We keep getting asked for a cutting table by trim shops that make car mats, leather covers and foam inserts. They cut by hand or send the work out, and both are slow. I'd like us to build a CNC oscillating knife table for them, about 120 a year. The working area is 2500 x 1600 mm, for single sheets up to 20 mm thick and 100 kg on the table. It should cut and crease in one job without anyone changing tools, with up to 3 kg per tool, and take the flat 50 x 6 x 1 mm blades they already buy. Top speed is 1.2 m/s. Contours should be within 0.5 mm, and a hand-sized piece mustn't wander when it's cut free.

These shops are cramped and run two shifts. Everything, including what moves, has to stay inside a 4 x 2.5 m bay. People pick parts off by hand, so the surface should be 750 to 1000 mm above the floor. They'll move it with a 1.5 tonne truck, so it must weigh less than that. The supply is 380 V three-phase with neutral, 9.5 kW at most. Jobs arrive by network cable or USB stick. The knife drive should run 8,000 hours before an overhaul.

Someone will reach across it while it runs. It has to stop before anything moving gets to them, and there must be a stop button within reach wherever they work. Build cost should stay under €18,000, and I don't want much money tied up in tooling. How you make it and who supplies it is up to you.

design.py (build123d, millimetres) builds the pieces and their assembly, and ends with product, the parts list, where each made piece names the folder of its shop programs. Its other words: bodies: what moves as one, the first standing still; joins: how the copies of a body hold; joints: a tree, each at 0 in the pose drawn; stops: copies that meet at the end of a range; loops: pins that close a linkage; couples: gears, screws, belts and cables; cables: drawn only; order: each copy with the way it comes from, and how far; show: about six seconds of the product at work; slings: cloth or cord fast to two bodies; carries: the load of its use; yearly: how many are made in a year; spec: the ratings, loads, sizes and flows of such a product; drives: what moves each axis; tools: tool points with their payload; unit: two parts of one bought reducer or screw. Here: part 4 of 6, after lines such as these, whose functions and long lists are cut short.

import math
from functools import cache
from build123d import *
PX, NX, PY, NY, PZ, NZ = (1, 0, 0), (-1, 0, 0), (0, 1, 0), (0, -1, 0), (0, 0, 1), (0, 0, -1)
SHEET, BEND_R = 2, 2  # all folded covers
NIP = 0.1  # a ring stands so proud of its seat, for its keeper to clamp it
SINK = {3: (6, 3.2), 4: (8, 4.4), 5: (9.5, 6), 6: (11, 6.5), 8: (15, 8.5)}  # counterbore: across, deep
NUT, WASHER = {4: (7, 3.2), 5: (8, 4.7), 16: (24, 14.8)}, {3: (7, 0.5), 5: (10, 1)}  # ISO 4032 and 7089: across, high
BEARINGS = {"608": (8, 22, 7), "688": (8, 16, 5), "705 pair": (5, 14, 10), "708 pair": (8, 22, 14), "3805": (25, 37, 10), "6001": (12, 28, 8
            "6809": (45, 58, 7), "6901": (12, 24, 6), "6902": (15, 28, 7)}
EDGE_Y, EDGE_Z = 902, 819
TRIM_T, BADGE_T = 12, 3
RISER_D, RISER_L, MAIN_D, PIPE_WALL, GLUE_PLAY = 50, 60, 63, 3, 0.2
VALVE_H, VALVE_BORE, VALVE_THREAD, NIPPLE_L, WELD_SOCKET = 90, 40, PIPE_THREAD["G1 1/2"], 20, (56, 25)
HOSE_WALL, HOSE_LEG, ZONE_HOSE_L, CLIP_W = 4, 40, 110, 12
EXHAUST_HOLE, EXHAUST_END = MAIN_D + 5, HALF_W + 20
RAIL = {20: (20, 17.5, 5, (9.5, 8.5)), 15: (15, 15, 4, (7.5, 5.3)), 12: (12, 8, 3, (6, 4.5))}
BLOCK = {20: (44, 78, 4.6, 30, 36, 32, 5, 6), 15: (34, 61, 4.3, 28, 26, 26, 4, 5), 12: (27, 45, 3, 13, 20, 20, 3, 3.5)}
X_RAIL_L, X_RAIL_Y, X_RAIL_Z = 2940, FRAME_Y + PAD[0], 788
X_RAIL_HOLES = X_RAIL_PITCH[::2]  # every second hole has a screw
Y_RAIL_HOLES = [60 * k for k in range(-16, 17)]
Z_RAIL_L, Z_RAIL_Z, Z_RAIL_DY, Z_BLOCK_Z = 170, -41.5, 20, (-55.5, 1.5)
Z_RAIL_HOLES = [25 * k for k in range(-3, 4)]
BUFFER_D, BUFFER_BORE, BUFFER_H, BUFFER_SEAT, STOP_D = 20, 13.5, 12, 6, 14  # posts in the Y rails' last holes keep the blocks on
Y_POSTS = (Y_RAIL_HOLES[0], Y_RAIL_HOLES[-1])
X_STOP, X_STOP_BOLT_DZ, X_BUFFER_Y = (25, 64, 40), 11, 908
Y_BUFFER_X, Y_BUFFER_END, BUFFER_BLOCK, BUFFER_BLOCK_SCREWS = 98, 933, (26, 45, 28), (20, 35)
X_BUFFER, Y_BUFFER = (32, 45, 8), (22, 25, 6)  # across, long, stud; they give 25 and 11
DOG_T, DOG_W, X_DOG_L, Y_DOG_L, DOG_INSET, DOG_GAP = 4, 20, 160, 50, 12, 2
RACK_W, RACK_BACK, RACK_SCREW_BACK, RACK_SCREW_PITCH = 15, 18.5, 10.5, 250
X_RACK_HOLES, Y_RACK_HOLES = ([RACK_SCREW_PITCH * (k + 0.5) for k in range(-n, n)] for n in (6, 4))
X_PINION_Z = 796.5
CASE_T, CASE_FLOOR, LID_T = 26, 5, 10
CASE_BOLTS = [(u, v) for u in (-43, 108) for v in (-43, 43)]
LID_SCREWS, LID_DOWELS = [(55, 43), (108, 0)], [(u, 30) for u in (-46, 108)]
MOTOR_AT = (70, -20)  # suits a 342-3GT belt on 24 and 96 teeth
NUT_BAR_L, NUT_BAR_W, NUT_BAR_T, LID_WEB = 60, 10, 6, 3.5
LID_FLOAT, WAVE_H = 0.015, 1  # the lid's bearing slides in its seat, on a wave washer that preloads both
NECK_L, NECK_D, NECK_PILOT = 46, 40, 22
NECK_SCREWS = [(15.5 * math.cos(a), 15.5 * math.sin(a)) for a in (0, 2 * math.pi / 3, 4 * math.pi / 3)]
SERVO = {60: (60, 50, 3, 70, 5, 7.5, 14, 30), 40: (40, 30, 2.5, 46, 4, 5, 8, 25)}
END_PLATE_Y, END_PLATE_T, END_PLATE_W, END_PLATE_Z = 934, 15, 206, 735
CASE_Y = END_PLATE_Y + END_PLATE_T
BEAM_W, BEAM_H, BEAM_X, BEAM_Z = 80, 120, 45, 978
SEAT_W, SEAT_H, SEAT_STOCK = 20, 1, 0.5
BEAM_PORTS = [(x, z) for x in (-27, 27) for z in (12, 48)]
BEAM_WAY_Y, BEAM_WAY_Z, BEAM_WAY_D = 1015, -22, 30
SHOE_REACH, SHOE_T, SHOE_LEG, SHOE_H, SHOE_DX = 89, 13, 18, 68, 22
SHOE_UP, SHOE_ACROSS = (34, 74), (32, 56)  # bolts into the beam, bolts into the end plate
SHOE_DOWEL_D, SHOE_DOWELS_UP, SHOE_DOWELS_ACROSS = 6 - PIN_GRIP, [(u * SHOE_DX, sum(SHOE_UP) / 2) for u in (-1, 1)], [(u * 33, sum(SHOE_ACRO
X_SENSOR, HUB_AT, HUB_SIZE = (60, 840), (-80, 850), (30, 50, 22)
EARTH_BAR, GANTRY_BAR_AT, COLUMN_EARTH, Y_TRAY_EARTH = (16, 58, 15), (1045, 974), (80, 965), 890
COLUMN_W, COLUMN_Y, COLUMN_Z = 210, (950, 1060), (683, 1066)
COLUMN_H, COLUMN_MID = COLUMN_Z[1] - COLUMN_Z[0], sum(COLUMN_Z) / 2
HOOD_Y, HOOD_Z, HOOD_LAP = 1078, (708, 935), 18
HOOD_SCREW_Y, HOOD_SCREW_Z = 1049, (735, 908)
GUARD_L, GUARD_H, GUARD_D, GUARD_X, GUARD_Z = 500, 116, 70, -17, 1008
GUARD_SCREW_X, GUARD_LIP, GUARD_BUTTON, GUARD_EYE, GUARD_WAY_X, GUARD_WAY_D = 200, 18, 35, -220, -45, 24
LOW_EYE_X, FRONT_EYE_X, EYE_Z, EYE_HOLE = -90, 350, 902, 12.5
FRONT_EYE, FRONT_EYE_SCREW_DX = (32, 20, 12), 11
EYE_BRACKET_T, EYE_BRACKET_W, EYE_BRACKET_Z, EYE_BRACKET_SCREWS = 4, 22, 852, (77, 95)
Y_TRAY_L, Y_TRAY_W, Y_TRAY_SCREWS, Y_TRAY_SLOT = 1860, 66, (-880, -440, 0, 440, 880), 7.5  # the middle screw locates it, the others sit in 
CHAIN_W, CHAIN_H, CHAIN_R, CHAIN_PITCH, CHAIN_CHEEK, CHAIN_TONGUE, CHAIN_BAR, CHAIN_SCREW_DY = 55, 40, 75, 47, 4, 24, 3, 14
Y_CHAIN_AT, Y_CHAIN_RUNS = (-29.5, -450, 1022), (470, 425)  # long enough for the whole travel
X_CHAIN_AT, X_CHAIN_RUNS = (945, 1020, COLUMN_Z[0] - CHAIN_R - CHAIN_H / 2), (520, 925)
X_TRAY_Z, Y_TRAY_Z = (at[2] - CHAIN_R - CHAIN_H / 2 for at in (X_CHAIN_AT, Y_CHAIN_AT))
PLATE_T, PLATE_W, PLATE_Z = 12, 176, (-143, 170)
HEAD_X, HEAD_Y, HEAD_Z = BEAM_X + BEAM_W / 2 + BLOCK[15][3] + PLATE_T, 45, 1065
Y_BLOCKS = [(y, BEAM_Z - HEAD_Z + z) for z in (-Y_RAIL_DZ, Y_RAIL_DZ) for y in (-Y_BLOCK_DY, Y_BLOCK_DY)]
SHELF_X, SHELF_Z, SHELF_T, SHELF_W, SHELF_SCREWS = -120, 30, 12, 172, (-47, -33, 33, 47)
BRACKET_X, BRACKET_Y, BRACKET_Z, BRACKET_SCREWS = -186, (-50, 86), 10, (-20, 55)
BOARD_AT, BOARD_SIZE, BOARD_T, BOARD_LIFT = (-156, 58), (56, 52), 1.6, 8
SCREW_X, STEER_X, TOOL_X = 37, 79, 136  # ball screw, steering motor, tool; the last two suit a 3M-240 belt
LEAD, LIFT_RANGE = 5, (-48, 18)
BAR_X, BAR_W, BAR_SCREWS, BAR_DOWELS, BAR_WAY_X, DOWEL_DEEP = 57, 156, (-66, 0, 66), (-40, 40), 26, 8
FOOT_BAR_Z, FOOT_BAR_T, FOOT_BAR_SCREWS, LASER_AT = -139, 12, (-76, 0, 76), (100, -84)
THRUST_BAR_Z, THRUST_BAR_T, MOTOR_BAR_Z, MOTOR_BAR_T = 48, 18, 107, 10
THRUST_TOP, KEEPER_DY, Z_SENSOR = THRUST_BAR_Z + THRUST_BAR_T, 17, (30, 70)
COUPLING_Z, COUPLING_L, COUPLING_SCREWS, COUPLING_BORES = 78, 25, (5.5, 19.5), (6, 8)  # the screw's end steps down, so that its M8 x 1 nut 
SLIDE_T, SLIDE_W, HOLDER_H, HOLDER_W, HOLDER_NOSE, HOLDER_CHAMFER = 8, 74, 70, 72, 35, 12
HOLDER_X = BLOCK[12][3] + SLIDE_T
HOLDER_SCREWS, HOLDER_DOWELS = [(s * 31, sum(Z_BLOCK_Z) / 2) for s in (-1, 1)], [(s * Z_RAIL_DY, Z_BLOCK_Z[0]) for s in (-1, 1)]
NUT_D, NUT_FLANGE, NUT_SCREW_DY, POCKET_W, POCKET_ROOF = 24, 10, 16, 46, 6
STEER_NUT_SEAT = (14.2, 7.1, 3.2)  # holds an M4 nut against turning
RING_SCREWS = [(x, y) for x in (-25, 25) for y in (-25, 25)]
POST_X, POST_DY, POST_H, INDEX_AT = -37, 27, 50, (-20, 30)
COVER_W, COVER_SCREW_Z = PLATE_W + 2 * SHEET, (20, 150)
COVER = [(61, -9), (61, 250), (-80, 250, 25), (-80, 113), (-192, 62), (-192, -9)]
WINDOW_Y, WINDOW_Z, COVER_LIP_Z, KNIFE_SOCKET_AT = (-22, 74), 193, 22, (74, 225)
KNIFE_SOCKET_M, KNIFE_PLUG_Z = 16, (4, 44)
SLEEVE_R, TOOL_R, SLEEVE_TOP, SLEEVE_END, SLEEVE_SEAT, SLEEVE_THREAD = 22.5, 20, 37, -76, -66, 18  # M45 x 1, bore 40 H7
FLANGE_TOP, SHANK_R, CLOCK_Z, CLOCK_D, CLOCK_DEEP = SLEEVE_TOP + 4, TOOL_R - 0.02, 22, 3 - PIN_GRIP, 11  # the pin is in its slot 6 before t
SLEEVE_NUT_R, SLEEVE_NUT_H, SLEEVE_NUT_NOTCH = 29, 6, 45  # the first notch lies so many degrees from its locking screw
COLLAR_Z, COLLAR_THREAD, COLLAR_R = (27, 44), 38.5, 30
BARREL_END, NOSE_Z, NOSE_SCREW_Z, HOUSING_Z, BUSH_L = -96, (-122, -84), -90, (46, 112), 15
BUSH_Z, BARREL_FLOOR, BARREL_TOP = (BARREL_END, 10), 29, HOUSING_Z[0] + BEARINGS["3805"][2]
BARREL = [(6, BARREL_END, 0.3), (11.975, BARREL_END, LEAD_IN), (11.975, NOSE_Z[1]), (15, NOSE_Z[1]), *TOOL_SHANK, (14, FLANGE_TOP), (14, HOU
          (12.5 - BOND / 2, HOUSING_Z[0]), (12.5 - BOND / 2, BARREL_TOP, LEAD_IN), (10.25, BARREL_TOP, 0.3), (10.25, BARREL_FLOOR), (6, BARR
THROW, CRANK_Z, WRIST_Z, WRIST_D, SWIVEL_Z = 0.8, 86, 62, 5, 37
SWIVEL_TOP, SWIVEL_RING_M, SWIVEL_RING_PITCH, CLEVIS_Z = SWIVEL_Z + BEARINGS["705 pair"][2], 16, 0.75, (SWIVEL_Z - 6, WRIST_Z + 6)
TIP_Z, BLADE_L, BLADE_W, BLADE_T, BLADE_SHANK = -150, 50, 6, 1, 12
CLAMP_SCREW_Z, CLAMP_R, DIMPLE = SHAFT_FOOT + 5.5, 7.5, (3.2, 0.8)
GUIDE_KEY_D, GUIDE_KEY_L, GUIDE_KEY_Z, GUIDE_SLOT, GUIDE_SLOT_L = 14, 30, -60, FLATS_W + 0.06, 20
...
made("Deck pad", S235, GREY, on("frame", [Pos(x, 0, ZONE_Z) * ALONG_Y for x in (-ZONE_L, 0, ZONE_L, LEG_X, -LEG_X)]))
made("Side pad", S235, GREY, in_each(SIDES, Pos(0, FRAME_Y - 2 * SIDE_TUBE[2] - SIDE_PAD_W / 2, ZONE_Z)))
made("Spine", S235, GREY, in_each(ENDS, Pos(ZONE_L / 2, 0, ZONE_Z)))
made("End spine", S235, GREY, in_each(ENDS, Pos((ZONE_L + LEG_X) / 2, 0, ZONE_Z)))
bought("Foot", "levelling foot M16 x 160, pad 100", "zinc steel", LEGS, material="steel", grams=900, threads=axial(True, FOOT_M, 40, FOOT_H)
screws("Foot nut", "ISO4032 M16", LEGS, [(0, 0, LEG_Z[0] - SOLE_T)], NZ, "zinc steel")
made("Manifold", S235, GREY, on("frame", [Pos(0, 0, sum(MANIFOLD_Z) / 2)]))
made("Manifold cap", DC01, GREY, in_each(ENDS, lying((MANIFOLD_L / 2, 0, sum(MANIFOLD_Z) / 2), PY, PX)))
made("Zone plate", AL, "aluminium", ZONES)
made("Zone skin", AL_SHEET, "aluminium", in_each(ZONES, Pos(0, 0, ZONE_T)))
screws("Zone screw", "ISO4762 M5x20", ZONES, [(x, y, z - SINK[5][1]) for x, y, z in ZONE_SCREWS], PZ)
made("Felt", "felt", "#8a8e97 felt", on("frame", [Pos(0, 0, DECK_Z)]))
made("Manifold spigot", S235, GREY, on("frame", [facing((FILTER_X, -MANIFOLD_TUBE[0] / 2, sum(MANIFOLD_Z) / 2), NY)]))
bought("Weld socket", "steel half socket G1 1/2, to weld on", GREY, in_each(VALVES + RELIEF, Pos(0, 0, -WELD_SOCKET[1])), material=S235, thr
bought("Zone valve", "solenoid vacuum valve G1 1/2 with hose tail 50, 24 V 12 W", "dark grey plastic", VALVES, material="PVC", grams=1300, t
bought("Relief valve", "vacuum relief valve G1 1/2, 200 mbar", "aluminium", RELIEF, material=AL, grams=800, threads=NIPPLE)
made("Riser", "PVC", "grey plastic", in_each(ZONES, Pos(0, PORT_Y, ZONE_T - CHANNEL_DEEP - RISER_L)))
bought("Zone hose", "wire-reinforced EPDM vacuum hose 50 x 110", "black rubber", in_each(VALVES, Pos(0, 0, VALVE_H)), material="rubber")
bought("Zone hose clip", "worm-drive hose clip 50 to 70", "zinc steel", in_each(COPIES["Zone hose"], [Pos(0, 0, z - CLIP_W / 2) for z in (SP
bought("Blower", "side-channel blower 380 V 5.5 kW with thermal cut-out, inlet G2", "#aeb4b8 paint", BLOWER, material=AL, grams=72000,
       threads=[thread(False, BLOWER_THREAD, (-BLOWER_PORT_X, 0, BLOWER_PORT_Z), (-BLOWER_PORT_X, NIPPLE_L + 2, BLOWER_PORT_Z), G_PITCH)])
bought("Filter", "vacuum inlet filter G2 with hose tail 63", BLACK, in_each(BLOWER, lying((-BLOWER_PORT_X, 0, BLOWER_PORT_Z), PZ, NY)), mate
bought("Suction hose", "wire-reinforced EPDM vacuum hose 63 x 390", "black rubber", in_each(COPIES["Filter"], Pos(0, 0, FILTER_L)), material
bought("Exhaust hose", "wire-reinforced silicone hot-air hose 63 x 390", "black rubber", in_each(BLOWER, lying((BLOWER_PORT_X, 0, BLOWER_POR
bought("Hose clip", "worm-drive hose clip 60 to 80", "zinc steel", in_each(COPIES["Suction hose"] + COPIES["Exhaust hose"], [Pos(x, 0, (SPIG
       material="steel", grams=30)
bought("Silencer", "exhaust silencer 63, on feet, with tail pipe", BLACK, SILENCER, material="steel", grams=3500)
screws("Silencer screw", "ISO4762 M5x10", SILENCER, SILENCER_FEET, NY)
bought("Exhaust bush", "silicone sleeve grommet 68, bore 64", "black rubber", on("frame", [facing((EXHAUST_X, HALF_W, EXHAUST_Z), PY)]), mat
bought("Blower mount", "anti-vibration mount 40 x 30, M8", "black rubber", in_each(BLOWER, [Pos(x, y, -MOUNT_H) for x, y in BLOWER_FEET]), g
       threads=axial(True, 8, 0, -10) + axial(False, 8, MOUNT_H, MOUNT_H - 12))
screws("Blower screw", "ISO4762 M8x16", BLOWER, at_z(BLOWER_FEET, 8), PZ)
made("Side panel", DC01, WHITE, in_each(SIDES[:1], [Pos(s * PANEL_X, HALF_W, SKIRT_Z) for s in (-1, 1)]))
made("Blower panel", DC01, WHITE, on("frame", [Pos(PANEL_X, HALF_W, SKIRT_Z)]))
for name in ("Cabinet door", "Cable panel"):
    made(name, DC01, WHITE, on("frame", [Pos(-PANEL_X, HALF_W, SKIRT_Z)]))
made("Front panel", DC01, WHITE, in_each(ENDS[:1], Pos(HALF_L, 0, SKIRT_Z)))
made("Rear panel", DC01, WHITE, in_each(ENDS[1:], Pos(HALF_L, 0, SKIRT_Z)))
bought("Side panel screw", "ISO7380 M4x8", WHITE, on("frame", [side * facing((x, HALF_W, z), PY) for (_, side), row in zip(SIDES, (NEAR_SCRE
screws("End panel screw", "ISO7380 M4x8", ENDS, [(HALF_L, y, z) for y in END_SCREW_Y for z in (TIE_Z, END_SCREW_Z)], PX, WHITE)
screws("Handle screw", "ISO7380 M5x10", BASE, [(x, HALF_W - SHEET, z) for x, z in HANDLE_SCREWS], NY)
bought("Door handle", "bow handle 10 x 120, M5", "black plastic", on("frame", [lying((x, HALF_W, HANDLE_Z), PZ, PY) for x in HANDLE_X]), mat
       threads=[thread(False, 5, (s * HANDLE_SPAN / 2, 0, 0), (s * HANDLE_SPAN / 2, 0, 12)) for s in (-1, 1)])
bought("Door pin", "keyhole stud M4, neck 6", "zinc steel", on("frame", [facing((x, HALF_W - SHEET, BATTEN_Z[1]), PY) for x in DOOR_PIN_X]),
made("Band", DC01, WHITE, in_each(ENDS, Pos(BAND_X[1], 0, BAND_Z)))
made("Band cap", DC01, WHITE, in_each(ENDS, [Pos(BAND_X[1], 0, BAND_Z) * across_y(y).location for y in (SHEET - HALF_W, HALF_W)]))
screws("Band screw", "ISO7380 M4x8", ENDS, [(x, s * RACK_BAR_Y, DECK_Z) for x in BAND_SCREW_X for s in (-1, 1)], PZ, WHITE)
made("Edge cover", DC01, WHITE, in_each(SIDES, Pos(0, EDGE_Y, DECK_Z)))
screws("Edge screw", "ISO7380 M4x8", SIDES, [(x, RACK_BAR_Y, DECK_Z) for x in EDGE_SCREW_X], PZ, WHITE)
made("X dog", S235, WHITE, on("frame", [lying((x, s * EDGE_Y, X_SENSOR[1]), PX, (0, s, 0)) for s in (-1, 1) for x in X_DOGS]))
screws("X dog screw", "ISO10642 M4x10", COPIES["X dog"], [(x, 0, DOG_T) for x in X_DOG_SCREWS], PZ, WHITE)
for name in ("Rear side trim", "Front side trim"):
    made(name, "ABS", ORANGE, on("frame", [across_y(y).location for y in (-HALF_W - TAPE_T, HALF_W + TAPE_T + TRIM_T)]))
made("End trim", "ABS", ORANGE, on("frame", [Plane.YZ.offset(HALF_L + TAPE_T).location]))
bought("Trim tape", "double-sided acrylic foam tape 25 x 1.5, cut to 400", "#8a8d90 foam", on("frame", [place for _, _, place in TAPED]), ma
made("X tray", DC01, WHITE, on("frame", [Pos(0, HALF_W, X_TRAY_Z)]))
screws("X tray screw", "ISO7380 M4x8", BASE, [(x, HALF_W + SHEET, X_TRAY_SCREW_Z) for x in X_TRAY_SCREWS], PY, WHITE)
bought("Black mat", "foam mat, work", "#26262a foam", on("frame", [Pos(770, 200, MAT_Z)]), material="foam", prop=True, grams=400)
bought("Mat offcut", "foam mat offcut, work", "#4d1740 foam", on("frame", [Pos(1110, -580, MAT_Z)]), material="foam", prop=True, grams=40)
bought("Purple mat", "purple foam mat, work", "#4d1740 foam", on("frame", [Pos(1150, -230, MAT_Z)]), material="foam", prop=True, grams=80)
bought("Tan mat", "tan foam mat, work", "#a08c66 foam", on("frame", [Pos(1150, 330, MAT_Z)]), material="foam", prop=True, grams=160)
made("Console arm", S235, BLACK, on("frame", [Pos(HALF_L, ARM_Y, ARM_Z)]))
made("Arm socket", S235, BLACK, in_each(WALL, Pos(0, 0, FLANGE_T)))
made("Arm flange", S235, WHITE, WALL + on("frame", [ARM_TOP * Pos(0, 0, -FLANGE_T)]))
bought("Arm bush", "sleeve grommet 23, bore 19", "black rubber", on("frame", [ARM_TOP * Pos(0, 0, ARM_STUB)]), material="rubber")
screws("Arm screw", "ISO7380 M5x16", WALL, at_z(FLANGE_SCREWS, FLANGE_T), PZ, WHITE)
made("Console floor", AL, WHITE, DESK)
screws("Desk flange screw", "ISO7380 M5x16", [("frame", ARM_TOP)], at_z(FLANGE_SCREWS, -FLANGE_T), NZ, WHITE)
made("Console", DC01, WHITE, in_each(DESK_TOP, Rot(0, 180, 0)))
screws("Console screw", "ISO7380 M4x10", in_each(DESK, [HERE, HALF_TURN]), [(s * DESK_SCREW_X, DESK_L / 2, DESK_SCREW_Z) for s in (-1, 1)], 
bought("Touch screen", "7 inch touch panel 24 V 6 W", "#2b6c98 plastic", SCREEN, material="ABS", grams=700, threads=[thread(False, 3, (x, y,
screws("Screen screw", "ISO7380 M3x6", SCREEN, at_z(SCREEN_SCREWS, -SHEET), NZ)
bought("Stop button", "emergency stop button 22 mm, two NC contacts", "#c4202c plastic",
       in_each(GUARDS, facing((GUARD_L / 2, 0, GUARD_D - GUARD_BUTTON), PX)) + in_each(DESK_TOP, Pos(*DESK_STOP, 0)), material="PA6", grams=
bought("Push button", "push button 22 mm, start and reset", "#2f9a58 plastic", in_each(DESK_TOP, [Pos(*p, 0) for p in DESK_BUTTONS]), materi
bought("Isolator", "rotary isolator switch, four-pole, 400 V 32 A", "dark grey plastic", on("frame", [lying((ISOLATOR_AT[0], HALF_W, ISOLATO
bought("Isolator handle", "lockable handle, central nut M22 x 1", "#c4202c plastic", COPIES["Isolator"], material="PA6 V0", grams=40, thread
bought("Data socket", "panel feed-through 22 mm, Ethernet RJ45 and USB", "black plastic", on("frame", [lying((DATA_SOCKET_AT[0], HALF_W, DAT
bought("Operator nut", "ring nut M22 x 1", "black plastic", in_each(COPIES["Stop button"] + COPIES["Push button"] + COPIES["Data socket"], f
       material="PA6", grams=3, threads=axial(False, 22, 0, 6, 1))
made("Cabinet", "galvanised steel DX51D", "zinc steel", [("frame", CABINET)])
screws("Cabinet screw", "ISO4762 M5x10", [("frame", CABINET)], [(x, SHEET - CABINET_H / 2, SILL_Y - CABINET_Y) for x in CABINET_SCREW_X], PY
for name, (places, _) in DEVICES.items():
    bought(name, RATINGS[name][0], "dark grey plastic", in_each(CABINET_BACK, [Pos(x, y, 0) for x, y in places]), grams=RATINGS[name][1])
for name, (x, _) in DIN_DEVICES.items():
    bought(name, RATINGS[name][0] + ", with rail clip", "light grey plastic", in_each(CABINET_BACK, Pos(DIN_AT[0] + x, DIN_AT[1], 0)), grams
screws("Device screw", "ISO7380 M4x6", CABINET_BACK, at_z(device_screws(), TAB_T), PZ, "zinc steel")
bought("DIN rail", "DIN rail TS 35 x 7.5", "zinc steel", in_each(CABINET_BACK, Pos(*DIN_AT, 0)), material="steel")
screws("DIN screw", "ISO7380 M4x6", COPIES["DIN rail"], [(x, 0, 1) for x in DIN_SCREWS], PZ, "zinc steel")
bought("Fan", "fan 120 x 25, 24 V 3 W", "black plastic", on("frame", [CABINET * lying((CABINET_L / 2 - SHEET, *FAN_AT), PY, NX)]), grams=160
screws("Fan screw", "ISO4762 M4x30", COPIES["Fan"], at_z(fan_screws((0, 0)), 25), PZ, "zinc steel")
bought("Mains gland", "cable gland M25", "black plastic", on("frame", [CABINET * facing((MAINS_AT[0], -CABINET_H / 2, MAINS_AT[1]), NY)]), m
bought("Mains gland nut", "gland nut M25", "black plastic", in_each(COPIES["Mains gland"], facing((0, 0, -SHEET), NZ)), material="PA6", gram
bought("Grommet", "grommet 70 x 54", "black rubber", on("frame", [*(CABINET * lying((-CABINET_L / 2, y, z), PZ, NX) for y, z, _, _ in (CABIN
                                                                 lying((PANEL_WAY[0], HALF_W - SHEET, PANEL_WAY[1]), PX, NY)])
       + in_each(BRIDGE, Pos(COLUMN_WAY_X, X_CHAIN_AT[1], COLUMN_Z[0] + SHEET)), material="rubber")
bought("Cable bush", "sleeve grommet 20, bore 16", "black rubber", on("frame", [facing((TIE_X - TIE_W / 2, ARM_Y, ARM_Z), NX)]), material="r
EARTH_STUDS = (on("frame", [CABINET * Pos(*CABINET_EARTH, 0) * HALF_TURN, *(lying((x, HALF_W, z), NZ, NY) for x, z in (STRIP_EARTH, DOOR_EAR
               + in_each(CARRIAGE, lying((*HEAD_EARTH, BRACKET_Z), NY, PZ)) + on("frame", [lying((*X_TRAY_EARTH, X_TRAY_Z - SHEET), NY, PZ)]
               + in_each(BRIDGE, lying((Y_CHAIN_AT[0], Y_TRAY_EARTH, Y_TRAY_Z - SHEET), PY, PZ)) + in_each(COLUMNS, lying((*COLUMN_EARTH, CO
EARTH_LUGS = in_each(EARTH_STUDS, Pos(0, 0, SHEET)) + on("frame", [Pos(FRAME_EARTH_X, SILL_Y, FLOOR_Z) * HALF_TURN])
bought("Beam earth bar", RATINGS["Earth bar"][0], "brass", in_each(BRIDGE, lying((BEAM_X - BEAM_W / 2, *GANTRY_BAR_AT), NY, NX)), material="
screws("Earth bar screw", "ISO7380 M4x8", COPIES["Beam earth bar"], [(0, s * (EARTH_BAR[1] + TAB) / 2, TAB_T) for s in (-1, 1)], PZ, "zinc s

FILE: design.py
bought("Earth stud", "STUD M5x10", "zinc steel", EARTH_STUDS)
bought("Earth lug", "earth ring terminal M5", "tin", EARTH_LUGS, material="copper")
bought("Earth washer", "toothed lock washer M5, DIN 6797", "zinc steel", in_each(EARTH_LUGS, Pos(0, 0, 1)), material="spring steel")
screws("Earth nut", "ISO4032 M5", EARTH_LUGS[:-1], [(0, 0, 1.6)], PZ, "zinc steel")
screws("Earth screw", "ISO4762 M5x8", EARTH_LUGS[-1:], [(0, 0, 1.6)], PZ, "zinc steel")

# ---- guides and racks
RAIL_SEAT = {size: high - sink[1] for size, (_, high, _, sink) in RAIL.items()}
BLOCK_THREADS = {size: [thread(False, b[6], (u, v, b[3]), (u, v, b[3] - b[7])) for u, v in block_holes(size)] for size, b in BLOCK.items()}
bought("X rail", "profile rail HGR20, 2940 long", STEEL, X_RAILS, material="hardened shaft steel", grams=6500)
screws("X rail screw", "ISO4762 M5x16", X_RAILS, [(x, 0, RAIL_SEAT[20]) for x in X_RAIL_HOLES], PZ)
bought("X block", "linear ball guide block HGH20CA", STEEL, X_BLOCKS, material="hardened shaft steel", grams=300, threads=BLOCK_THREADS[20])
bought("Y rail", "profile rail HGR15, 1960 long", STEEL, Y_RAILS, material="hardened shaft steel", grams=2800)
screws("Y rail screw", "ISO4762 M4x20", Y_RAILS, [(y, 0, RAIL_SEAT[15]) for y in Y_RAIL_HOLES if y not in Y_POSTS], PZ)
bought("Y block", "linear ball guide block HGH15CA", STEEL, in_each(CARRIAGE, [lying((-PLATE_T - BLOCK[15][3], y, z), PY, PX) for y, z in Y_BLOCKS]), material="hardened shaft steel", grams=180, threads=BLOCK_THREADS[15])
bought("Z rail", "profile rail MGN12, 170 long", STEEL, Z_RAILS, material="hardened shaft steel", grams=110)
screws("Z rail screw", "ISO4762 M3x12", Z_RAILS, [(z, 0, RAIL_SEAT[12]) for z in Z_RAIL_HOLES], PZ)
bought("Z block", "linear ball guide block MGN12H", STEEL, in_each(LIFTS, [lying((0, s * Z_RAIL_DY, z), PZ, PX) for z in Z_BLOCK_Z for s in (-1, 1)]), material="hardened shaft steel", grams=54, threads=BLOCK_THREADS[12])
made("X stop", S235, "blackened steel", on("frame", [lying((u * X_STOP_X, v * X_RAIL_Y, X_RAIL_Z), (u, 0, 0), (0, 0, u * v)) for v in (-1, 1) for u in (-1, 1)]))
screws("X stop bolt", "ISO4762 M8x65", COPIES["X stop"], [(0, X_STOP[1] - SINK[8][1], s * X_STOP_BOLT_DZ) for s in (-1, 1)], PY)
bought("X buffer", "polyurethane end buffer 32 x 45, M8, 25 stroke, 40 J", "black rubber", in_each(COPIES["X stop"], facing((-X_STOP[0] / 2, X_BUFFER_Y - X_RAIL_Y, 0), NX)),
       material="rubber", threads=axial(True, X_BUFFER[2], 0, -X_BUFFER[2] - 2))
made("Buffer block", AL, WHITE, in_each(BEAM_FACE, Pos(Y_BUFFER_END, 0, 0)))
screws("Buffer block screw", "ISO4762 M6x30", COPIES["Buffer block"], [(x, 0, BUFFER_BLOCK[0] - SINK[6][1]) for x in BUFFER_BLOCK_SCREWS], PZ, "zinc steel")
bought("Y buffer", "polyurethane end buffer 22 x 25, M6, 11 stroke, 20 J", "#e6e2d4 rubber", in_each(COPIES["Buffer block"], facing((0, 0, Y_BUFFER_H), NX)),
       material="rubber", threads=axial(True, Y_BUFFER[2], 0, -Y_BUFFER[2] - 2))
made("Y stop", "steel C45", "blackened steel", in_each(Y_RAILS, [Pos(y, 0, RAIL[15][1]) for y in Y_POSTS]))
bought("Buffer", "rubber sleeve 20 x 13.5 x 12", "black rubber", COPIES["Y stop"], material="rubber")
screws("Y buffer screw", "ISO4762 M4x30", COPIES["Y stop"], [(0, 0, BUFFER_SEAT)], PZ)
bought("X rack", "gear rack, module 1.5, 600 teeth, induction hardened", STEEL, X_RACK_AT, material="steel C45", grams=6000)
bought("Y rack", "gear rack, module 1.5, 400 teeth, induction hardened", STEEL, Y_RACK_AT, material="steel C45", grams=4000)
screws("X rack screw", "ISO4762 M5x16", X_RACK_AT, [(x, -RACK_SCREW_BACK, RACK_W - SINK[5][1]) for x in X_RACK_HOLES], PZ)
screws("Y rack screw", "ISO4762 M5x16", Y_RACK_AT, [(x, -RACK_SCREW_BACK, RACK_W - SINK[5][1]) for x in Y_RACK_HOLES], PZ)

# ---- gantry
made("Beam", "aluminium 6063-T6", WHITE, in_each(BRIDGE, Pos(BEAM_X, 0, BEAM_Z)))
bought("Beam bush", "sleeve grommet 30, bore 26", "black rubber", in_each(BRIDGE, [facing((BEAM_X - BEAM_W / 2, s * BEAM_WAY_Y, BEAM_Z + BEAM_WAY_Z), NX) for s in (-1, 1)]), material="rubber")
made("Beam shoe", AL, BRIGHT, SHOES)
screws("Beam screw", "ISO4762 M6x16", SHOES, [(u * SHOE_DX, -y, SINK[6][1] - SHOE_T) for u in (-1, 1) for y in SHOE_UP], NZ)
screws("Shoe bolt", "ISO4762 M8x30", SHOES, [(u * SHOE_DX, -SHOE_LEG, -z) for u in (-1, 1) for z in SHOE_ACROSS], NY)
screws("Beam dowel", "ISO2338 6x20", SHOES, [(u, -y, -10) for u, y in SHOE_DOWELS_UP], PZ, STEEL)
screws("Shoe dowel", "ISO2338 6x24", SHOES, [(u, -12, -z) for u, z in SHOE_DOWELS_ACROSS], PY, STEEL)
made("End plate", AL, BRIGHT, in_each(BRIDGE, [lying((0, y, X_PINION_Z), PX, NY) for y in (-END_PLATE_Y, CASE_Y)]))
made("Block spacer", AL, BRIGHT, in_each(X_BLOCKS, Pos(0, 0, BLOCK[20][3])))
screws("X block washer", "ISO7089 M5", X_BLOCKS, at_z(block_holes(20), CASE_Y - X_RAIL_Y), PZ, "zinc steel")
screws("X block screw", "ISO4762 M5x65", COPIES["X block washer"], [(0, 0, WASHER[5][1])], PZ)
made("Y tray", DC01, WHITE, in_each(BRIDGE, Pos(BEAM_X - BEAM_W / 2, 0, Y_TRAY_Z)))
screws("Y tray screw", "ISO7380 M5x8", BRIDGE, [(BEAM_X - BEAM_W / 2 - SHEET, y, Y_TRAY_SCREW_Z) for y in Y_TRAY_SCREWS], NX)
made("Y dog", S235, WHITE, in_each(BEAM_FACE, Pos(Y_DOG, 0, 0)))
screws("Y dog screw", "ISO10642 M4x12", COPIES["Y dog"], [(x, 0, DOG_T) for x in Y_DOG_SCREWS], PZ, WHITE)
made("Column cover", DC01, WHITE, in_each(COLUMNS, lying((0, COLUMN_Y[1], COLUMN_MID), PX, NY)))
made("Motor hood", DC01, ORANGE, in_each(COLUMNS, lying((0, HOOD_Y, HOOD_MID), PX, NY)))
bought("Hood screw", "ISO7380 M4x6", ORANGE, in_each(COLUMNS, [facing((s * (COLUMN_W / 2 + SHEET), HOOD_SCREW_Y, z), (s, 0, 0)) for s in (-1, 1) for z in HOOD_SCREW_Z]))
made("Guard back", DC01, WHITE, GUARDS)
screws("Guard bolt", "ISO4762 M8x20", GUARDS, [(BEAM_X + x - GUARD_X, BEAM_Z + z - GUARD_Z, SHEET) for x, z in BEAM_PORTS], PZ)
bought("Guard bush", "sleeve grommet 24, bore 20", "black rubber", in_each(GUARDS, Pos(GUARD_WAY_X - GUARD_X, 0, SHEET)), material="rubber")
made("Guard arm", DC01, WHITE, in_each(GUARDS, lying((0, 0, GUARD_D), PX, NZ)))
bought("Guard screw", "ISO7380 M4x6", WHITE, in_each(GUARDS, [facing((u * GUARD_SCREW_X, v * GUARD_H / 2, GUARD_SCREW_Z), (0, v, 0)) for u in (-1, 1) for v in (-1, 1)]))
made("Guard trim", "ABS", ORANGE, in_each(BRIDGE, [Pos(GUARD_X, 0, GUARD_Z) * across_y(y).location for y in (-COLUMN_Y[1] - GUARD_D, COLUMN_Y[1] + GUARD_D + BADGE_T)]))
made("Column trim", "ABS", ORANGE, in_each(BRIDGE, [lying((COLUMN_W / 2 + BADGE_T, 0, 0), NY, NX), lying((COLUMN_W / 2, 0, 0), PY, PX)]))
LIGHT_BEAM = "safety through-beam sensor, type 2, 24 V"
bought("Light eye", f"{LIGHT_BEAM}, M12", "black plastic", in_each(GUARDS, facing((GUARD_EYE, 0, 0), NZ)) + in_each(BRIDGE, [facing((LOW_EYE_X, s * END_PLATE_Y, EYE_Z), (0, -s, 0)) for s in (-1, 1)]),
       grams=25, threads=axial(True, 12, 0, -30, 1))
bought("Light eye nut", "ISO4035 M12x1", "zinc steel", [(body, eye * facing((0, 0, -wall), NZ)) for (body, eye), wall in zip(COPIES["Light eye"], (SHEET, SHEET, END_PLATE_T, END_PLATE_T))])
made("Eye bracket", S235, WHITE, in_each(BRIDGE, [across_y(y).location for y in (-CASE_Y, CASE_Y + EYE_BRACKET_T)]))
bought("Eye bracket screw", "ISO7380 M4x12", WHITE, in_each(BRIDGE, [facing((x, s * (CASE_Y + EYE_BRACKET_T), EYE_BRACKET_Z), (0, s, 0)) for s in (-1, 1) for x in EYE_BRACKET_SCREWS]))

bought("Front eye", f"{LIGHT_BEAM}, flat 32 x 20", "light grey plastic", in_each(BRIDGE, [lying((FRONT_EYE_X, s * CASE_Y, EYE_Z), PX, (0, -s, 0)) for s in (-1, 1)]), grams=20)
screws("Front eye screw", "ISO7380 M3x16", COPIES["Front eye"], [(s * FRONT_EYE_SCREW_DX, 0, FRONT_EYE[2]) for s in (-1, 1)], PZ, "zinc steel")
SENSOR_L = {"X sensor": 60, "Y sensor": 42, "Z sensor": 60}
X_SENSOR_Y, Y_SENSOR_X, Z_SENSOR_Z = EDGE_Y + DOG_T + DOG_GAP, -PLATE_T - BLOCK[15][3] - SEAT_H + DOG_T + DOG_GAP, LIFT_RANGE[1] + 1
for name, copies in (("X sensor", in_each(BRIDGE, [facing((X_SENSOR[0], s * X_SENSOR_Y, X_SENSOR[1]), (0, s, 0)) for s in (-1, 1)])),
                     ("Y sensor", in_each(CARRIAGE, facing((Y_SENSOR_X, 0, BEAM_Z - HEAD_Z), PX))),
                     ("Z sensor", in_each(CARRIAGE, [Pos(Z_SENSOR[0], s * Z_SENSOR[1], Z_SENSOR_Z) for s in (-1, 1)]))):
    bought(name, f"inductive sensor M8 x {SENSOR_L[name]}, 24 V, 3 mm on all metals", "nickel", copies, material="brass C360", grams=15, threads=axial(True, 8, 0, SENSOR_L[name] - 3, 1))
for name, wall, side in (("X sensor", CASE_Y - X_SENSOR_Y, PZ), ("Y sensor", -PLATE_T - Y_SENSOR_X, NZ), ("Z sensor", THRUST_TOP - Z_SENSOR_Z, PZ)):
    screws(f"{name} nut", "ISO4035 M8x1", COPIES[name], [(0, 0, wall)], side, "nickel")
bought("Sensor hub", "sensor distribution box, 6 keyed ports", "#d8b020 plastic", in_each(BRIDGE, [lying((HUB_AT[0], s * CASE_Y, HUB_AT[1]), (-s, 0, 0), (0, s, 0)) for s in (-1, 1)]), grams=90)
screws("Hub screw", "ISO7380 M4x10", COPIES["Sensor hub"], [(0, s * (HUB_SIZE[1] + TAB) / 2, TAB_T) for s in (-1, 1)], PZ)
bought("X chain", "cable chain 32 x 47, R75, 36 links", "black plastic", on("frame", [Pos(*X_CHAIN_AT) * HALF_TURN]), material="PA6", grams=1400)
bought("Y chain", "cable chain 32 x 47, R75, 24 links", "black plastic", in_each(BRIDGE, Pos(*Y_CHAIN_AT) * ALONG_Y), material="PA6", grams=1000)
bought("X chain screw", "ISO7380 M4x8", "zinc steel", on("frame", heads(HERE, [(X_CHAIN_FIXED, y, X_TRAY_Z + CHAIN_BAR) for y in chain_screws(X_CHAIN_AT[1])], PZ))
       + on("gantry", heads(HERE, [(X_CHAIN_MOVING, y, COLUMN_Z[0] - CHAIN_BAR) for y in chain_screws(X_CHAIN_AT[1])], NZ)))
bought("Y chain screw", "ISO7380 M4x8", "zinc steel", on("gantry", heads(GANTRY, [(x, Y_CHAIN_FIXED, Y_TRAY_Z + CHAIN_BAR) for x in chain_screws(Y_CHAIN_AT[0])], PZ))
       + on("carriage", heads(HEAD, at_z(HEAD_CHAIN_SCREWS, BRACKET_Z + SHEET + CHAIN_BAR), PZ)))

# ---- gearboxes
made("Gear case", AL, BRIGHT, GEARBOXES)
made("Gear lid", AL, BRIGHT, in_each(GEARBOXES, Pos(0, 0, CASE_T)))
made("Bearing neck", AL, BRIGHT, GEARBOXES)
made("Pinion shaft", "alloy steel 42CrMo4", STEEL, PINIONS)
screws("Neck screw", "ISO10642 M4x12", GEARBOXES, at_z(NECK_SCREWS, CASE_FLOOR), PZ)
screws("Lid dowel", "ISO2338 4x20", GEARBOXES, at_z(LID_DOWELS, CASE_T - 12), PZ, STEEL)
screws("Lid screw", "ISO4762 M5x20", GEARBOXES, at_z(LID_SCREWS, LID_TOP), PZ)
screws("Case bolt", "ISO4762 M6x50", GEARBOXES, at_z(CASE_BOLTS, LID_TOP), PZ)
bearing("Neck bearing", "6902", GEARBOXES, PINIONS, [-NECK_L])
bearing("Lid bearing", "6901", GEARBOXES, PINIONS, [LID_TOP - BEARINGS["6901"][2]])
bought("Wave washer", "wave spring washer for a 24 bearing, 2.5 free, 60 N at 1", STEEL, in_each(GEARBOXES, Pos(0, 0, LID_TOP - BEARINGS["6901"][2] - WAVE_H)), material="spring steel")
bought("Pulley key", "parallel key DIN 6885 A 4 x 4 x 18", STEEL, PINIONS, material="steel C45")
bought("Gear pulley", "timing pulley 3GT, 96 teeth, bore 12 with keyway", "aluminium", PINIONS, material=AL)
bought("Shaft washer", "washer ISO 7093 M5", "zinc steel", in_each(PINIONS, Pos(0, 0, LID_TOP)), material="steel")
screws("Shaft screw", "ISO4762 M5x10", PINIONS, [(0, 0, LID_TOP + 1.2)], PZ)
AXIS_MOTOR = "AC servo motor 400 W, 1.27 N m, 3000 rpm, 0.7 kg cm2, 17-bit encoder"
bought("Axis motor", AXIS_MOTOR, BLACK, in_each(GEARBOXES, Pos(*MOTOR_AT, LID_TOP)), grams=950)
bought("Axis rotor", AXIS_MOTOR, STEEL, in_each(AXIS_ROTORS, Pos(0, 0, LID_TOP)), grams=300)
made("Nut bar", S235, "zinc steel", in_each(GEARBOXES, [Pos(*p, LID_TOP - LID_WEB - NUT_BAR_T) for p in NUT_BARS]))
screws("Axis motor screw", "ISO4762 M5x16", COPIES["Axis motor"], at_z(servo_holes(60), SERVO[60][5]), PZ)


def hub_thread(screw, m, bore, ways=(PX,)):
    return [thread(False, m, (x * screw[0], y * screw[0], screw[1]), (x * bore / 2, y * bore / 2, screw[1])) for x, y, _ in ways]


bought("Motor pulley", "timing pulley 3GT, 24 teeth, bore 14", "aluminium", AXIS_ROTORS, material=AL, threads=hub_thread(MOTOR_PULLEY_SCREW, 4, 14, (PX, PY)))
screws("Motor pulley screw", "ISO4026 M4x6", in_each(AXIS_ROTORS, [HERE, ALONG_Y]), [(7 + 6, 0, MOTOR_PULLEY_SCREW[1])], PX)
bought("Axis belt", "timing belt 342-3GT-15", "black rubber", GEARBOXES, material="rubber")

# ---- carriage
made("Carriage plate", AL, BRIGHT, CARRIAGE)
screws("Y block screw", "ISO4762 M4x12", CARRIAGE, at_x(-SINK[4][1], Y_BLOCK_SCREWS), PX)
made("Gearbox shelf", AL, BRIGHT, in_each(CARRIAGE, Pos(0, 0, SHELF_Z)))
screws("Shelf screw", "ISO4762 M5x16", CARRIAGE, at_x(-SINK[5][1], SHELF_BOLTS), PX)
made("Foot bar", AL, BRIGHT, in_each(CARRIAGE, Pos(0, 0, FOOT_BAR_Z)))
made("Thrust bar", AL, BRIGHT, in_each(CARRIAGE, Pos(0, 0, THRUST_BAR_Z)))
made("Motor bar", AL, BRIGHT, in_each(CARRIAGE, Pos(0, 0, MOTOR_BAR_Z)))
screws("Foot bar screw", "ISO4762 M4x16", CARRIAGE, at_x(SINK[4][1] - PLATE_T, FOOT_SCREWS), NX)
screws("Thrust bar screw", "ISO4762 M5x16", CARRIAGE, at_x(SINK[5][1] - PLATE_T, THRUST_SCREWS), NX)
screws("Motor bar screw", "ISO4762 M5x16", CARRIAGE, at_x(SINK[5][1] - PLATE_T, MOTOR_BAR_SCREWS), NX)
screws("Bar dowel", "ISO2338 4x16", CARRIAGE, at_x(DOWEL_DEEP, PLATE_DOWELS), NX, STEEL)
made("Striker", AL, BRIGHT, in_each(CARRIAGE, lying((-PLATE_T, 0, BEAM_Z - HEAD_Z), PY, NX)))
screws("Striker screw", "ISO4762 M5x16", CARRIAGE, at_x(-SINK[5][1], STRIKER_SCREWS), PX)
made("Chain bracket", DC01, "zinc steel", CARRIAGE)
screws("Bracket screw", "ISO7380 M4x10", CARRIAGE, [(SHELF_X - SHEET, y, SHELF_Z + SHELF_T / 2) for y in BRACKET_SCREWS], NX)
BOARD_TOP = BRACKET_Z + BOARD_LIFT + BOARD_T
screws("Standoff", "STANDOFF M3x8", CARRIAGE, at_z(STANDOFFS, BRACKET_Z), PZ, "zinc steel")
made("Junction board", "FR4", "green", in_each(CARRIAGE, Pos(*BOARD_AT, BRACKET_Z + BOARD_LIFT)))
screws("Board screw", "ISO7380 M3x6", CARRIAGE, at_z(STANDOFFS, BOARD_TOP), PZ, "zinc steel")
LASER_L = 70
bought("Laser cross", "laser cross module 12 x 70, class 2, 5 V 30 mA", "nickel", in_each(CARRIAGE, Pos(*LASER_AT, FOOT_BAR_Z - 3)), material="brass C360", grams=30)
screws("Laser screw", "ISO4026 M3x4", CARRIAGE, [(LASER_AT[0], LASER_AT[1] - 6 - 4, FOOT_BAR_Z + FOOT_BAR_T / 2)], NY)
made("Head chain side", AL_SHEET, WHITE, in_each(CARRIAGE, across_y(-PLATE_W / 2).location))
made("Head side", AL_SHEET, WHITE, in_each(CARRIAGE, across_y(COVER_W / 2).location))
made("Head front", AL_SHEET, WHITE, in_each(CARRIAGE, Plane.YZ.offset(COVER[1][0] - SHEET).location))
made("Head back", AL_SHEET, WHITE, CARRIAGE)
bought("Head screw", "ISO7380 M4x10", WHITE, in_each(CARRIAGE, [facing((-PLATE_T / 2, s * COVER_W / 2, z), (0, s, 0)) for s in (-1, 1) for z in COVER_SCREW_Z]))
made("Head trim", "ABS", "#b8321c paint", in_each(CARRIAGE, [across_y(y).location for y in (-COVER_W / 2, COVER_W / 2 + BADGE_T)]))
bought("Knife socket", "panel socket M16, 8 poles, 10 A, fixed from the front", "nickel", in_each(CARRIAGE, facing((COVER[1][0], *KNIFE_SOCKET_AT), PX)), material="brass C360", grams=25,
       threads=axial(True, KNIFE_SOCKET_M, 0, 12, 0.75))
bought("Knife socket nut", "ring nut M16 x 0.75", "nickel", COPIES["Knife socket"], material="brass C360", threads=axial(False, KNIFE_SOCKET_M, 0, 3, 0.75))
bought("Knife plug", "keyed cable plug M16, 8 poles, 10 A", "black plastic", COPIES["Knife socket"], material="PA6", grams=25, threads=axial(False, KNIFE_SOCKET_M, KNIFE_PLUG_Z[0], 12, 0.75))

# ---- lifts
SCREW_SEATS = in_each(STATIONS, Pos(SCREW_X, 0, 0))
BALL_SCREW, LIFT_SERVO, STEER_SERVO = "ball screw SFU1205, machined ends", "AC servo motor 100 W, 0.32 N m, 3000 rpm, encoder, 24 V brake", "AC servo motor 100 W, 0.32 N m, 3000 rpm, encoder"
bought("Ball screw", BALL_SCREW, STEEL, SPINDLES, material="hardened shaft steel", grams=170, threads=axial(True, 8, THRUST_TOP - 1, THRUST_TOP + 10, 1))
bought("Ball nut", BALL_SCREW, STEEL, in_each(LIFTS, Pos(SCREW_X, 0, 0)), material="hardened shaft steel", grams=130)
screws("Ball nut screw", "ISO4762 M4x16", LIFTS, [(SCREW_X, s * NUT_SCREW_DY, NUT_FLANGE) for s in (-1, 1)], PZ)
bearing("Foot bearing", "688", SCREW_SEATS, SPINDLES, [FOOT_BAR_Z + FOOT_BAR_T - BEARINGS["688"][2]])
bearing("Thrust bearing", "708 pair", SCREW_SEATS, SPINDLES, [THRUST_TOP + NIP - BEARINGS["708 pair"][2]], 24, "angular-contact ball bearing")
made("Thrust keeper", DC01, "zinc steel", in_each(SCREW_SEATS, Pos(0, 0, THRUST_TOP + NIP)))
screws("Thrust keeper screw", "ISO7380 M4x10", SCREW_SEATS, [(0, s * KEEPER_DY, THRUST_TOP + NIP + SHEET) for s in (-1, 1)], PZ)
bought("Thrust nut", "bearing locknut M8 x 1", "blackened steel", in_each(SPINDLES, Pos(0, 0, THRUST_TOP + NIP)), material="steel", threads=axial(False, 8, 0, 8, 1))

bought("Coupling", "disc coupling 20 x 25, bores 6 and 8", "aluminium", in_each(SPINDLES, Pos(0, 0, COUPLING_Z)), material=AL, threads=[t for z, bore in zip(COUPLING_SCREWS, COUPLING_BORES) for t in hub_thread((10, z), 4, bore)])
screws("Coupling screw", "ISO4026 M4x6", COPIES["Coupling"], [(bore / 2 + 6, 0, z) for z, bore in zip(COUPLING_SCREWS, COUPLING_BORES)], PX)
bought("Lift motor", LIFT_SERVO, BLACK, in_each(STATIONS, LIFT_MOTOR), grams=550)
bought("Lift rotor", LIFT_SERVO, STEEL, stations("ball screw", LIFT_MOTOR), grams=130)
screws("Lift motor screw", "ISO4762 M4x12", COPIES["Lift motor"], at_z(servo_holes(40), SERVO[40][5]), PZ)
made("Slide plate", AL, BRIGHT, LIFTS)
screws("Z block screw", "ISO4762 M3x8", LIFTS, at_x(HOLDER_X - SINK[3][1], Z_BLOCK_SCREWS), PX)
made("Tool holder", AL, BRIGHT, LIFTS)
screws("Holder screw", "ISO4762 M5x20", LIFTS, at_x(BLOCK[12][3], HOLDER_SCREWS), NX)
screws("Holder dowel", "ISO2338 4x16", LIFTS, at_x(HOLDER_X + DOWEL_DEEP, HOLDER_DOWELS), NX, STEEL)

# ---- steering
bought("Steering motor", STEER_SERVO, BLACK, STEER_MOTORS, grams=350)
bought("Steering rotor", STEER_SERVO, STEEL, in_each(STEER_ROTORS, facing((0, 0, -POCKET_ROOF), NZ)), grams=100)
screws("Steering motor screw", "ISO4762 M4x12", LIFTS, at_z(STEER_MOTOR_SCREWS, -POCKET_ROOF - SERVO[40][5]), NZ)
bought("Steering motor nut", "ISO4032 M4", "zinc steel", in_each(LIFTS, [Pos(*p, -STEER_NUT_SEAT[2]) for p in STEER_MOTOR_SCREWS]))
bought("Steering pulley", "timing pulley HTD 3M, 20 teeth, bore 8", "aluminium", in_each(STEER_ROTORS, ALONG_Y), material=AL, threads=hub_thread(STEER_PULLEY_SCREW, 3, 8))
screws("Steering pulley screw", "ISO4026 M3x3", COPIES["Steering pulley"], [(4 + 3, 0, STEER_PULLEY_SCREW[1])], PX)
bought("Sleeve pulley", "timing pulley HTD 3M, 60 teeth, bore 45", "aluminium", SLEEVES, material=AL, threads=hub_thread(SLEEVE_PULLEY_SCREW, 3, 2 * SLEEVE_R))
screws("Sleeve pulley screw", "ISO4026 M3x5", SLEEVES, [(SLEEVE_R + 5, 0, SLEEVE_PULLEY_SCREW[1])], PX)
bought("Steering belt", "timing belt HTD 240-3M-9", "black rubber", TOOLS, material="rubber")
bearing("Sleeve bearing", "6809", TOOLS, SLEEVES, [SLEEVE_SEAT, NIP - BEARINGS["6809"][2]], grams=40)
made("Outer spacer", AL, "aluminium", TOOLS)
made("Sleeve keeper", DC01, "zinc steel", in_each(TOOLS, Pos(0, 0, NIP)))
screws("Sleeve keeper screw", "ISO7380 M3x8", TOOLS, at_z(RING_SCREWS, NIP + SHEET), PZ)
made("Steering sleeve", "alloy steel 42CrMo4", "blackened steel", SLEEVES, threads=axial(True, 2 * SLEEVE_R, SLEEVE_THREAD, SLEEVE_TOP, 1))
bought("Sleeve nut", "bearing locknut M45 x 1, with a radial locking screw", STEEL, in_each(SLEEVES, Pos(0, 0, 20)), material="steel",
       threads=axial(False, 2 * SLEEVE_R, 0, SLEEVE_NUT_H, 1) + hub_thread((SLEEVE_NUT_R, SLEEVE_NUT_H / 2), 3, 2 * SLEEVE_R))
screws("Sleeve nut screw", "ISO4026 M3x6", COPIES["Sleeve nut"], [(SLEEVE_R + 6, 0, SLEEVE_NUT_H / 2)], PX)  # the brass pad under its tip is left out
made("Tool collar", "stainless steel 303", "stainless steel", SLEEVES, threads=axial(False, 2 * SLEEVE_R, COLLAR_Z[0], COLLAR_THREAD, 1))
bought("Index sensor", "flat inductive sensor 8 x 7, 24 V", "black plastic", in_each(TOOLS, lying((*INDEX_AT, -HOLDER_H), PX, NZ)), grams=6)
screws("Index screw", "ISO4762 M3x12", COPIES["Index sensor"], [(0, 0, 7)], PZ)

# ---- knife and creaser
made("Knife barrel", AL_HARD, BRIGHT, SLEEVES[1:])
bought("Guide bush", "sintered bronze bush 8 x 12 x 15", "bronze", in_each(SLEEVES[1:], [Pos(0, 0, z) for z in BUSH_Z]), material="sintered bronze")
made("Guide key", "phosphor bronze", "bronze", in_each(SLEEVES[1:], lying((-GUIDE_KEY_L / 2, 0, GUIDE_KEY_Z), NZ, PX)))
made("Nose cap", AL_HARD, BRIGHT, SLEEVES[1:])
screws("Nose screw", "ISO4026 M3x4", SLEEVES[1:], [(BARREL[1][0] + 4, 0, NOSE_SCREW_Z)], PX)
made("Knife shaft", "hardened shaft steel", STEEL, KNIFE_SLIDE)
made("Blade clamp", "stainless steel 303", "stainless steel", KNIFE_SLIDE)
bought("Blade", "hardened oscillating blade 50 x 6 x 1, edge 38", STEEL, KNIFE_SLIDE, grams=2)
screws("Blade screw", "ISO4026 M4x8", KNIFE_SLIDE, [(0, BLADE_T / 2 + 8, CLAMP_SCREW_Z)], PY)
screws("Clamp screw", "ISO4026 M3x4", KNIFE_SLIDE, [(0, DIMPLE[1] - 4 - 4, CLAMP_SCREW_Z)], NY)
bearing("Swivel bearing", "705 pair", [("clevis", KNIFE)], KNIFE_SLIDE, [SWIVEL_Z], 8, "back-to-back angular-contact ball bearing, preload 100 N,")
bought("Swivel ring", "threaded retaining ring M16 x 0.75", "aluminium", [("clevis", KNIFE)], material=AL_HARD, threads=axial(True, SWIVEL_RING_M, CLEVIS_Z[0], CLEVIS_THREAD - 1, SWIVEL_RING_PITCH))
screws("Swivel washer", "ISO7089 M3", KNIFE_SLIDE, [(0, 0, SWIVEL_TOP)], PZ, "zinc steel")
screws("Swivel screw", "ISO7380 M3x6", COPIES["Swivel washer"], [(0, 0, WASHER[3][1])], PZ)
made("Clevis", AL_HARD, "aluminium", [("clevis", KNIFE)], threads=axial(False, SWIVEL_RING_M, CLEVIS_Z[0], CLEVIS_THREAD, SWIVEL_RING_PITCH))
pin("Wrist pin", WRIST_D, 16, [("clevis", KNIFE)], (-8, 0, WRIST_Z), PX)
made("Connecting rod", AL_HARD, "aluminium", [("rod", CRANK_PIN)])
bought("Wrist bush", "sintered bronze bush 5 x 8 x 8", "bronze", [("rod", CRANK_PIN * Pos(ROD_L, 0, 0))], material="sintered bronze")
bearing("Crank bearing", "6001", [("rod", CRANK_PIN)], [("crank", CRANK_PIN)], [0])
made("Eccentric", "alloy steel 42CrMo4", STEEL, [("crank", CRANK_PIN)])
screws("Eccentric screw", "ISO4026 M3x6", [("crank", CRANK_PIN)], [(-THROW - KNIFE_MOTOR_SHAFT / 2 - 6, 0, ECCENTRIC_SCREW_Z)], NX)
bearing("Housing bearing", "3805", HOUSING, SLEEVES[1:], [HOUSING_Z[0]], 34, "sealed double-row angular-contact ball bearing")
made("Crank housing", AL, "#55534c anodised aluminium", HOUSING)
made("Bearing cap", AL, "aluminium", in_each(HOUSING, facing((HOUSING_X[0], 0, CRANK_Z), PX)))
bearing("Cap bearing", "608", COPIES["Bearing cap"], [("crank", COPIES["Bearing cap"][0][1])], [CAP_L - BEARINGS["608"][2]])
bought("Throat plug", "blanking plug 35", "black rubber", in_each(HOUSING, Pos(0, 0, HOUSING_Z[1])), material="rubber")
KNIFE_SERVO = "brushless motor 24 V 150 W, 0.08 N m, 18000 rpm, shaft 8 x 44, Hall sensors, finned case"
bought("Knife motor", KNIFE_SERVO, "#4a4944 paint", [("lift 2", KNIFE_MOTOR)], grams=620, threads=[thread(False, 4, (y, z - CRANK_Z, 0), (y, z - CRANK_Z, 9)) for y, z in KNIFE_MOTOR_SCREWS])
bought("Knife rotor", KNIFE_SERVO, STEEL, [("crank", KNIFE_MOTOR)], grams=110)
screws("Knife motor screw", "ISO4762 M4x55", HOUSING, at_x(HOUSING_X[0] - NIP - SHEET, KNIFE_MOTOR_SCREWS), NX)
made("Crank cover", DC01, "zinc steel", in_each(HOUSING, Pos(-NIP, 0, 0)))
bought("Stopper post", "hex standoff M6 x 50, male-female", "zinc steel", in_each(HOUSING, [Pos(POST_X, s * POST_DY, 0) for s in (-1, 1)]), material="steel",
       threads=axial(True, 6, 0, -10) + axial(False, 6, POST_H, POST_H - 12))
bought("Stopper screw", "socket shoulder screw 8 x 4, thread M6 x 9", "blackened steel", in_each(COPIES["Stopper post"], Pos(0, 0, POST_H)), material="steel", threads=axial(True, 6, 0, -9))
made("Creaser holder", AL_HARD, BRIGHT, SLEEVES[:1])
pin("Clock pin", 3, 12, SLEEVES, (0, 9.7, CLOCK_Z), PY)
made("Creasing wheel", "stainless steel 303", "stainless steel", [("wheel", SLEEVES[0][1] * facing((0, 0, WHEEL_Z), PY))])
bought("Wheel bush", "sintered bronze bush 5 x 8 x 6", "bronze", in_each(COPIES["Creasing wheel"], Pos(0, 0, WHEEL[0][1])), material="sintered bronze")
pin("Wheel pin", 5, 28, SLEEVES[:1], (0, -14, WHEEL_Z), PY)

# ---- nuts in the 2 mm sheets
clinched("Cabinet-1", COPIES["Device screw"], TAB_T + SHEET)
clinched("Cabinet-1", COPIES["DIN screw"], 1 + SHEET)
clinched("Cabinet-1", COPIES["Fan screw"], 25 + SHEET)
clinched("Cable panel-1", COPIES["X tray screw"][:1], 2 * SHEET)
clinched("Blower panel-1", COPIES["X tray screw"][1:], 2 * SHEET)
for name, ends in (("X chain screw", ("X tray-1", "Column cover-2")), ("Y chain screw", ("Y tray-1", "Chain bracket-1"))):
    for k, sheet_name in enumerate(ends):
        clinched(sheet_name, COPIES[name][2 * k:2 * k + 2], CHAIN_BAR + SHEET)
for k in range(2):
    clinched(f"Edge cover-{k + 1}", COPIES["X dog screw"][4 * k:4 * k + 4], DOG_T + SHEET)
    clinched(f"Column cover-{k + 1}", COPIES["Hood screw"][4 * k:4 * k + 4], 2 * SHEET)
    clinched(f"Guard back-{k + 1}", COPIES["Guard screw"][4 * k:4 * k + 4], 2 * SHEET)
bought("Clinch nut", "CLINCH M4", "zinc steel", [nut for _, nut in CLINCHED])


if __name__ == "__main__":
    assembly = Compound(children=[
        *placed("Side beam", make_side_beam()),  # Side beam
        *placed("Cross member", make_cross_member()),  # Cross member
        *placed("End member", make_end_member()),  # End member
        *placed("End rail", make_end_rail()),  # End rail
        *placed("Leg", make_leg()),  # Leg
        *placed("Leg cap", make_leg_cap()),  # Leg cap
        *placed("Sole plate", make_sole_plate()),  # Sole plate
        *placed("Sill", make_sill()),  # Sill
        *placed("Cabinet sill", make_cabinet_sill()),  # Cabinet sill
        *placed("Floor tie", make_floor_tie()),  # Floor tie
        *placed("End tie", make_end_tie()),  # End tie
        *placed("Batten", make_batten()),  # Batten
        *placed("Cabinet batten", make_cabinet_batten()),  # Cabinet batten
        *placed("Bearer", make_bearer()),  # Bearer
        *placed("Manifold post", make_manifold_post()),  # Manifold post
        *placed("Rail pad", make_rail_pad()),  # Rail pad
        *placed("Rack bar", make_rack_bar()),  # Rack bar
        *placed("Datum strip", make_datum_strip()),  # Datum strip
        *placed("Deck pad", make_deck_pad()),  # Deck pad
        *placed("Side pad", make_side_pad()),  # Side pad
        *placed("Spine", make_spine()),  # Spine
        *placed("End spine", make_end_spine()),  # End spine
        *placed("Foot", make_foot()),  # Foot
        *placed("Foot nut"),  # Foot nut
        *placed("Manifold", make_manifold()),  # Manifold
        *placed("Manifold cap", make_manifold_cap()),  # Manifold cap
        *placed("Manifold spigot", make_manifold_spigot()),  # Manifold spigot
        *placed("Weld socket", ring(WELD_SOCKET[0], VALVE_THREAD, WELD_SOCKET[1])),  # Weld socket
        *placed("Zone plate", make_zone_plate()),  # Zone plate
        *placed("Zone skin", make_zone_skin()),  # Zone skin
        *placed("Zone screw"),  # Zone screw
        *placed("Felt", make_felt()),  # Felt
        *placed("Riser", make_riser()),  # Riser
        *placed("Zone hose", ring(RISER_D + 2 * HOSE_WALL, RISER_D, ZONE_HOSE_L)),  # Zone hose
        *placed("Zone hose clip", make_hose_clip(RISER_D)),  # Zone hose clip
        *placed("Suction hose", make_u_hose()),  # Suction hose
        *placed("Exhaust hose", make_u_hose()),  # Exhaust hose
        *placed("Hose clip", make_hose_clip(MAIN_D)),  # Hose clip
        *placed("Zone valve", make_zone_valve()),  # Zone valve
        *placed("Relief valve", make_relief_valve()),  # Relief valve
        *placed("Filter", make_filter()),  # Filter
        *placed("Blower", make_blower()),  # Blower
        *placed("Silencer", make_silencer()),  # Silencer
        *placed("Silencer screw"),  # Silencer screw
        *placed("Exhaust bush", make_cable_bush(EXHAUST_HOLE, 4)),  # Exhaust bush
        *placed("Blower mount", make_rubber_mount()),  # Blower mount
        *placed("Blower screw"),  # Blower screw
        *placed("Side panel", make_side_panel()),  # Side panel
        *placed("Blower panel", make_blower_panel()),  # Blower panel
        *placed("Cabinet door", make_cabinet_door()),  # Cabinet door
        *placed("Door pin", make_door_pin()),  # Door pin
        *placed("Door handle", make_door_handle()),  # Door handle
        *placed("Handle screw"),  # Handle screw
        *placed("Cable panel", make_cable_panel()),  # Cable panel
        *placed("Front panel", make_front_panel()),  # Front panel
        *placed("Rear panel", make_rear_panel()),  # Rear panel
        *placed("Side panel screw"),  # Side panel screw
        *placed("End panel screw"),  # End panel screw
        *placed("Band", make_band()),  # Band
        *placed("Band cap", make_band_cap()),  # Band cap
        *placed("Band screw"),  # Band screw
        *placed("Edge cover", make_edge_cover()),  # Edge cover
        *placed("Edge screw"),  # Edge screw
        *placed("X dog", make_x_dog()),  # X dog
        *placed("X dog screw"),  # X dog screw
        *placed("Rear side trim", make_rear_side_trim()),  # Rear side trim
        *placed("Front side trim", make_front_side_trim()),  # Front side trim
        *placed("End trim", make_end_trim()),  # End trim
        *placed("Trim tape", make_trim_tape()),  # Trim tape
        *placed("X tray", make_x_tray()),  # X tray
        *placed("X tray screw"),  # X tray screw
        *placed("Black mat", make_mat((300, 1280))),  # Black mat
        *placed("Mat offcut", make_mat((310, 320), (250, 260))),  # Mat offcut
        *placed("Purple mat", make_mat((250, 330))),  # Purple mat
        *placed("Tan mat", make_mat((300, 600))),  # Tan mat
        *placed("Console arm", make_console_arm()),  # Console arm
        *placed("Arm socket", make_arm_socket()),  # Arm socket
        *placed("Arm flange", make_arm_flange()),  # Arm flange
        *placed("Arm bush", make_cable_bush(ARM_D - 2 * ARM_WALL, 10)),  # Arm bush
        *placed("Arm screw"),  # Arm screw
        *placed("Console floor", make_console_floor()),  # Console floor
        *placed("Desk flange screw"),  # Desk flange screw
        *placed("Console", make_console()),  # Console
        *placed("Console screw"),  # Console screw
        *placed("Touch screen", make_touch_screen()),  # Touch screen
        *placed("Screen screw"),  # Screen screw
        *placed("Stop button", make_operator(40, 34)),  # Stop button
        *placed("Push button", make_operator(24, 14)),  # Push button
        *placed("Isolator", make_isolator()),  # Isolator
        *placed("Isolator handle", make_isolator_handle()),  # Isolator handle
        *placed("Data socket", make_data_socket()),  # Data socket
        *placed("Operator nut", ring(29, 22, 6)),  # Operator nut
        *placed("Cabinet", make_cabinet()),  # Cabinet
        *placed("Cabinet screw"),  # Cabinet screw
        *placed("Servo drive", make_device(DEVICES["Servo drive"][1])),  # Servo drive
        *placed("Knife driver", make_device(DEVICES["Knife driver"][1])),  # Knife driver
        *placed("Motion controller", make_device(DEVICES["Motion controller"][1])),  # Motion controller
        *placed("Power supply", make_device(DEVICES["Power supply"][1])),  # Power supply
        *placed("Trunk terminals", make_device(DEVICES["Trunk terminals"][1])),  # Trunk terminals
        *placed("Valve relays", make_device(DEVICES["Valve relays"][1])),  # Valve relays
        *placed("Mains filter", make_device(DEVICES["Mains filter"][1])),  # Mains filter
        *placed("Earth bar", make_device(EARTH_BAR)),  # Earth bar
        *placed("Breaker", make_din_device(DIN_DEVICES["Breaker"][1])),  # Breaker
        *placed("Drive breaker", make_din_device(DIN_DEVICES["Drive breaker"][1])),  # Drive breaker
        *placed("Drive contactor", make_din_device(DIN_DEVICES["Drive contactor"][1])),  # Drive contactor
        *placed("Backup contactor", make_din_device(DIN_DEVICES["Backup contactor"][1])),  # Backup contactor
        *placed("Blower contactor", make_din_device(DIN_DEVICES["Blower contactor"][1])),  # Blower contactor
        *placed("Safety relay", make_din_device(DIN_DEVICES["Safety relay"][1])),  # Safety relay
        *placed("Fuse terminals", make_din_device(DIN_DEVICES["Fuse terminals"][1])),  # Fuse terminals
        *placed("Supply breaker", make_din_device(DIN_DEVICES["Supply breaker"][1])),  # Supply breaker
        *placed("Device screw"),  # Device screw
        *placed("DIN rail", make_din_rail()),  # DIN rail
        *placed("DIN screw"),  # DIN screw
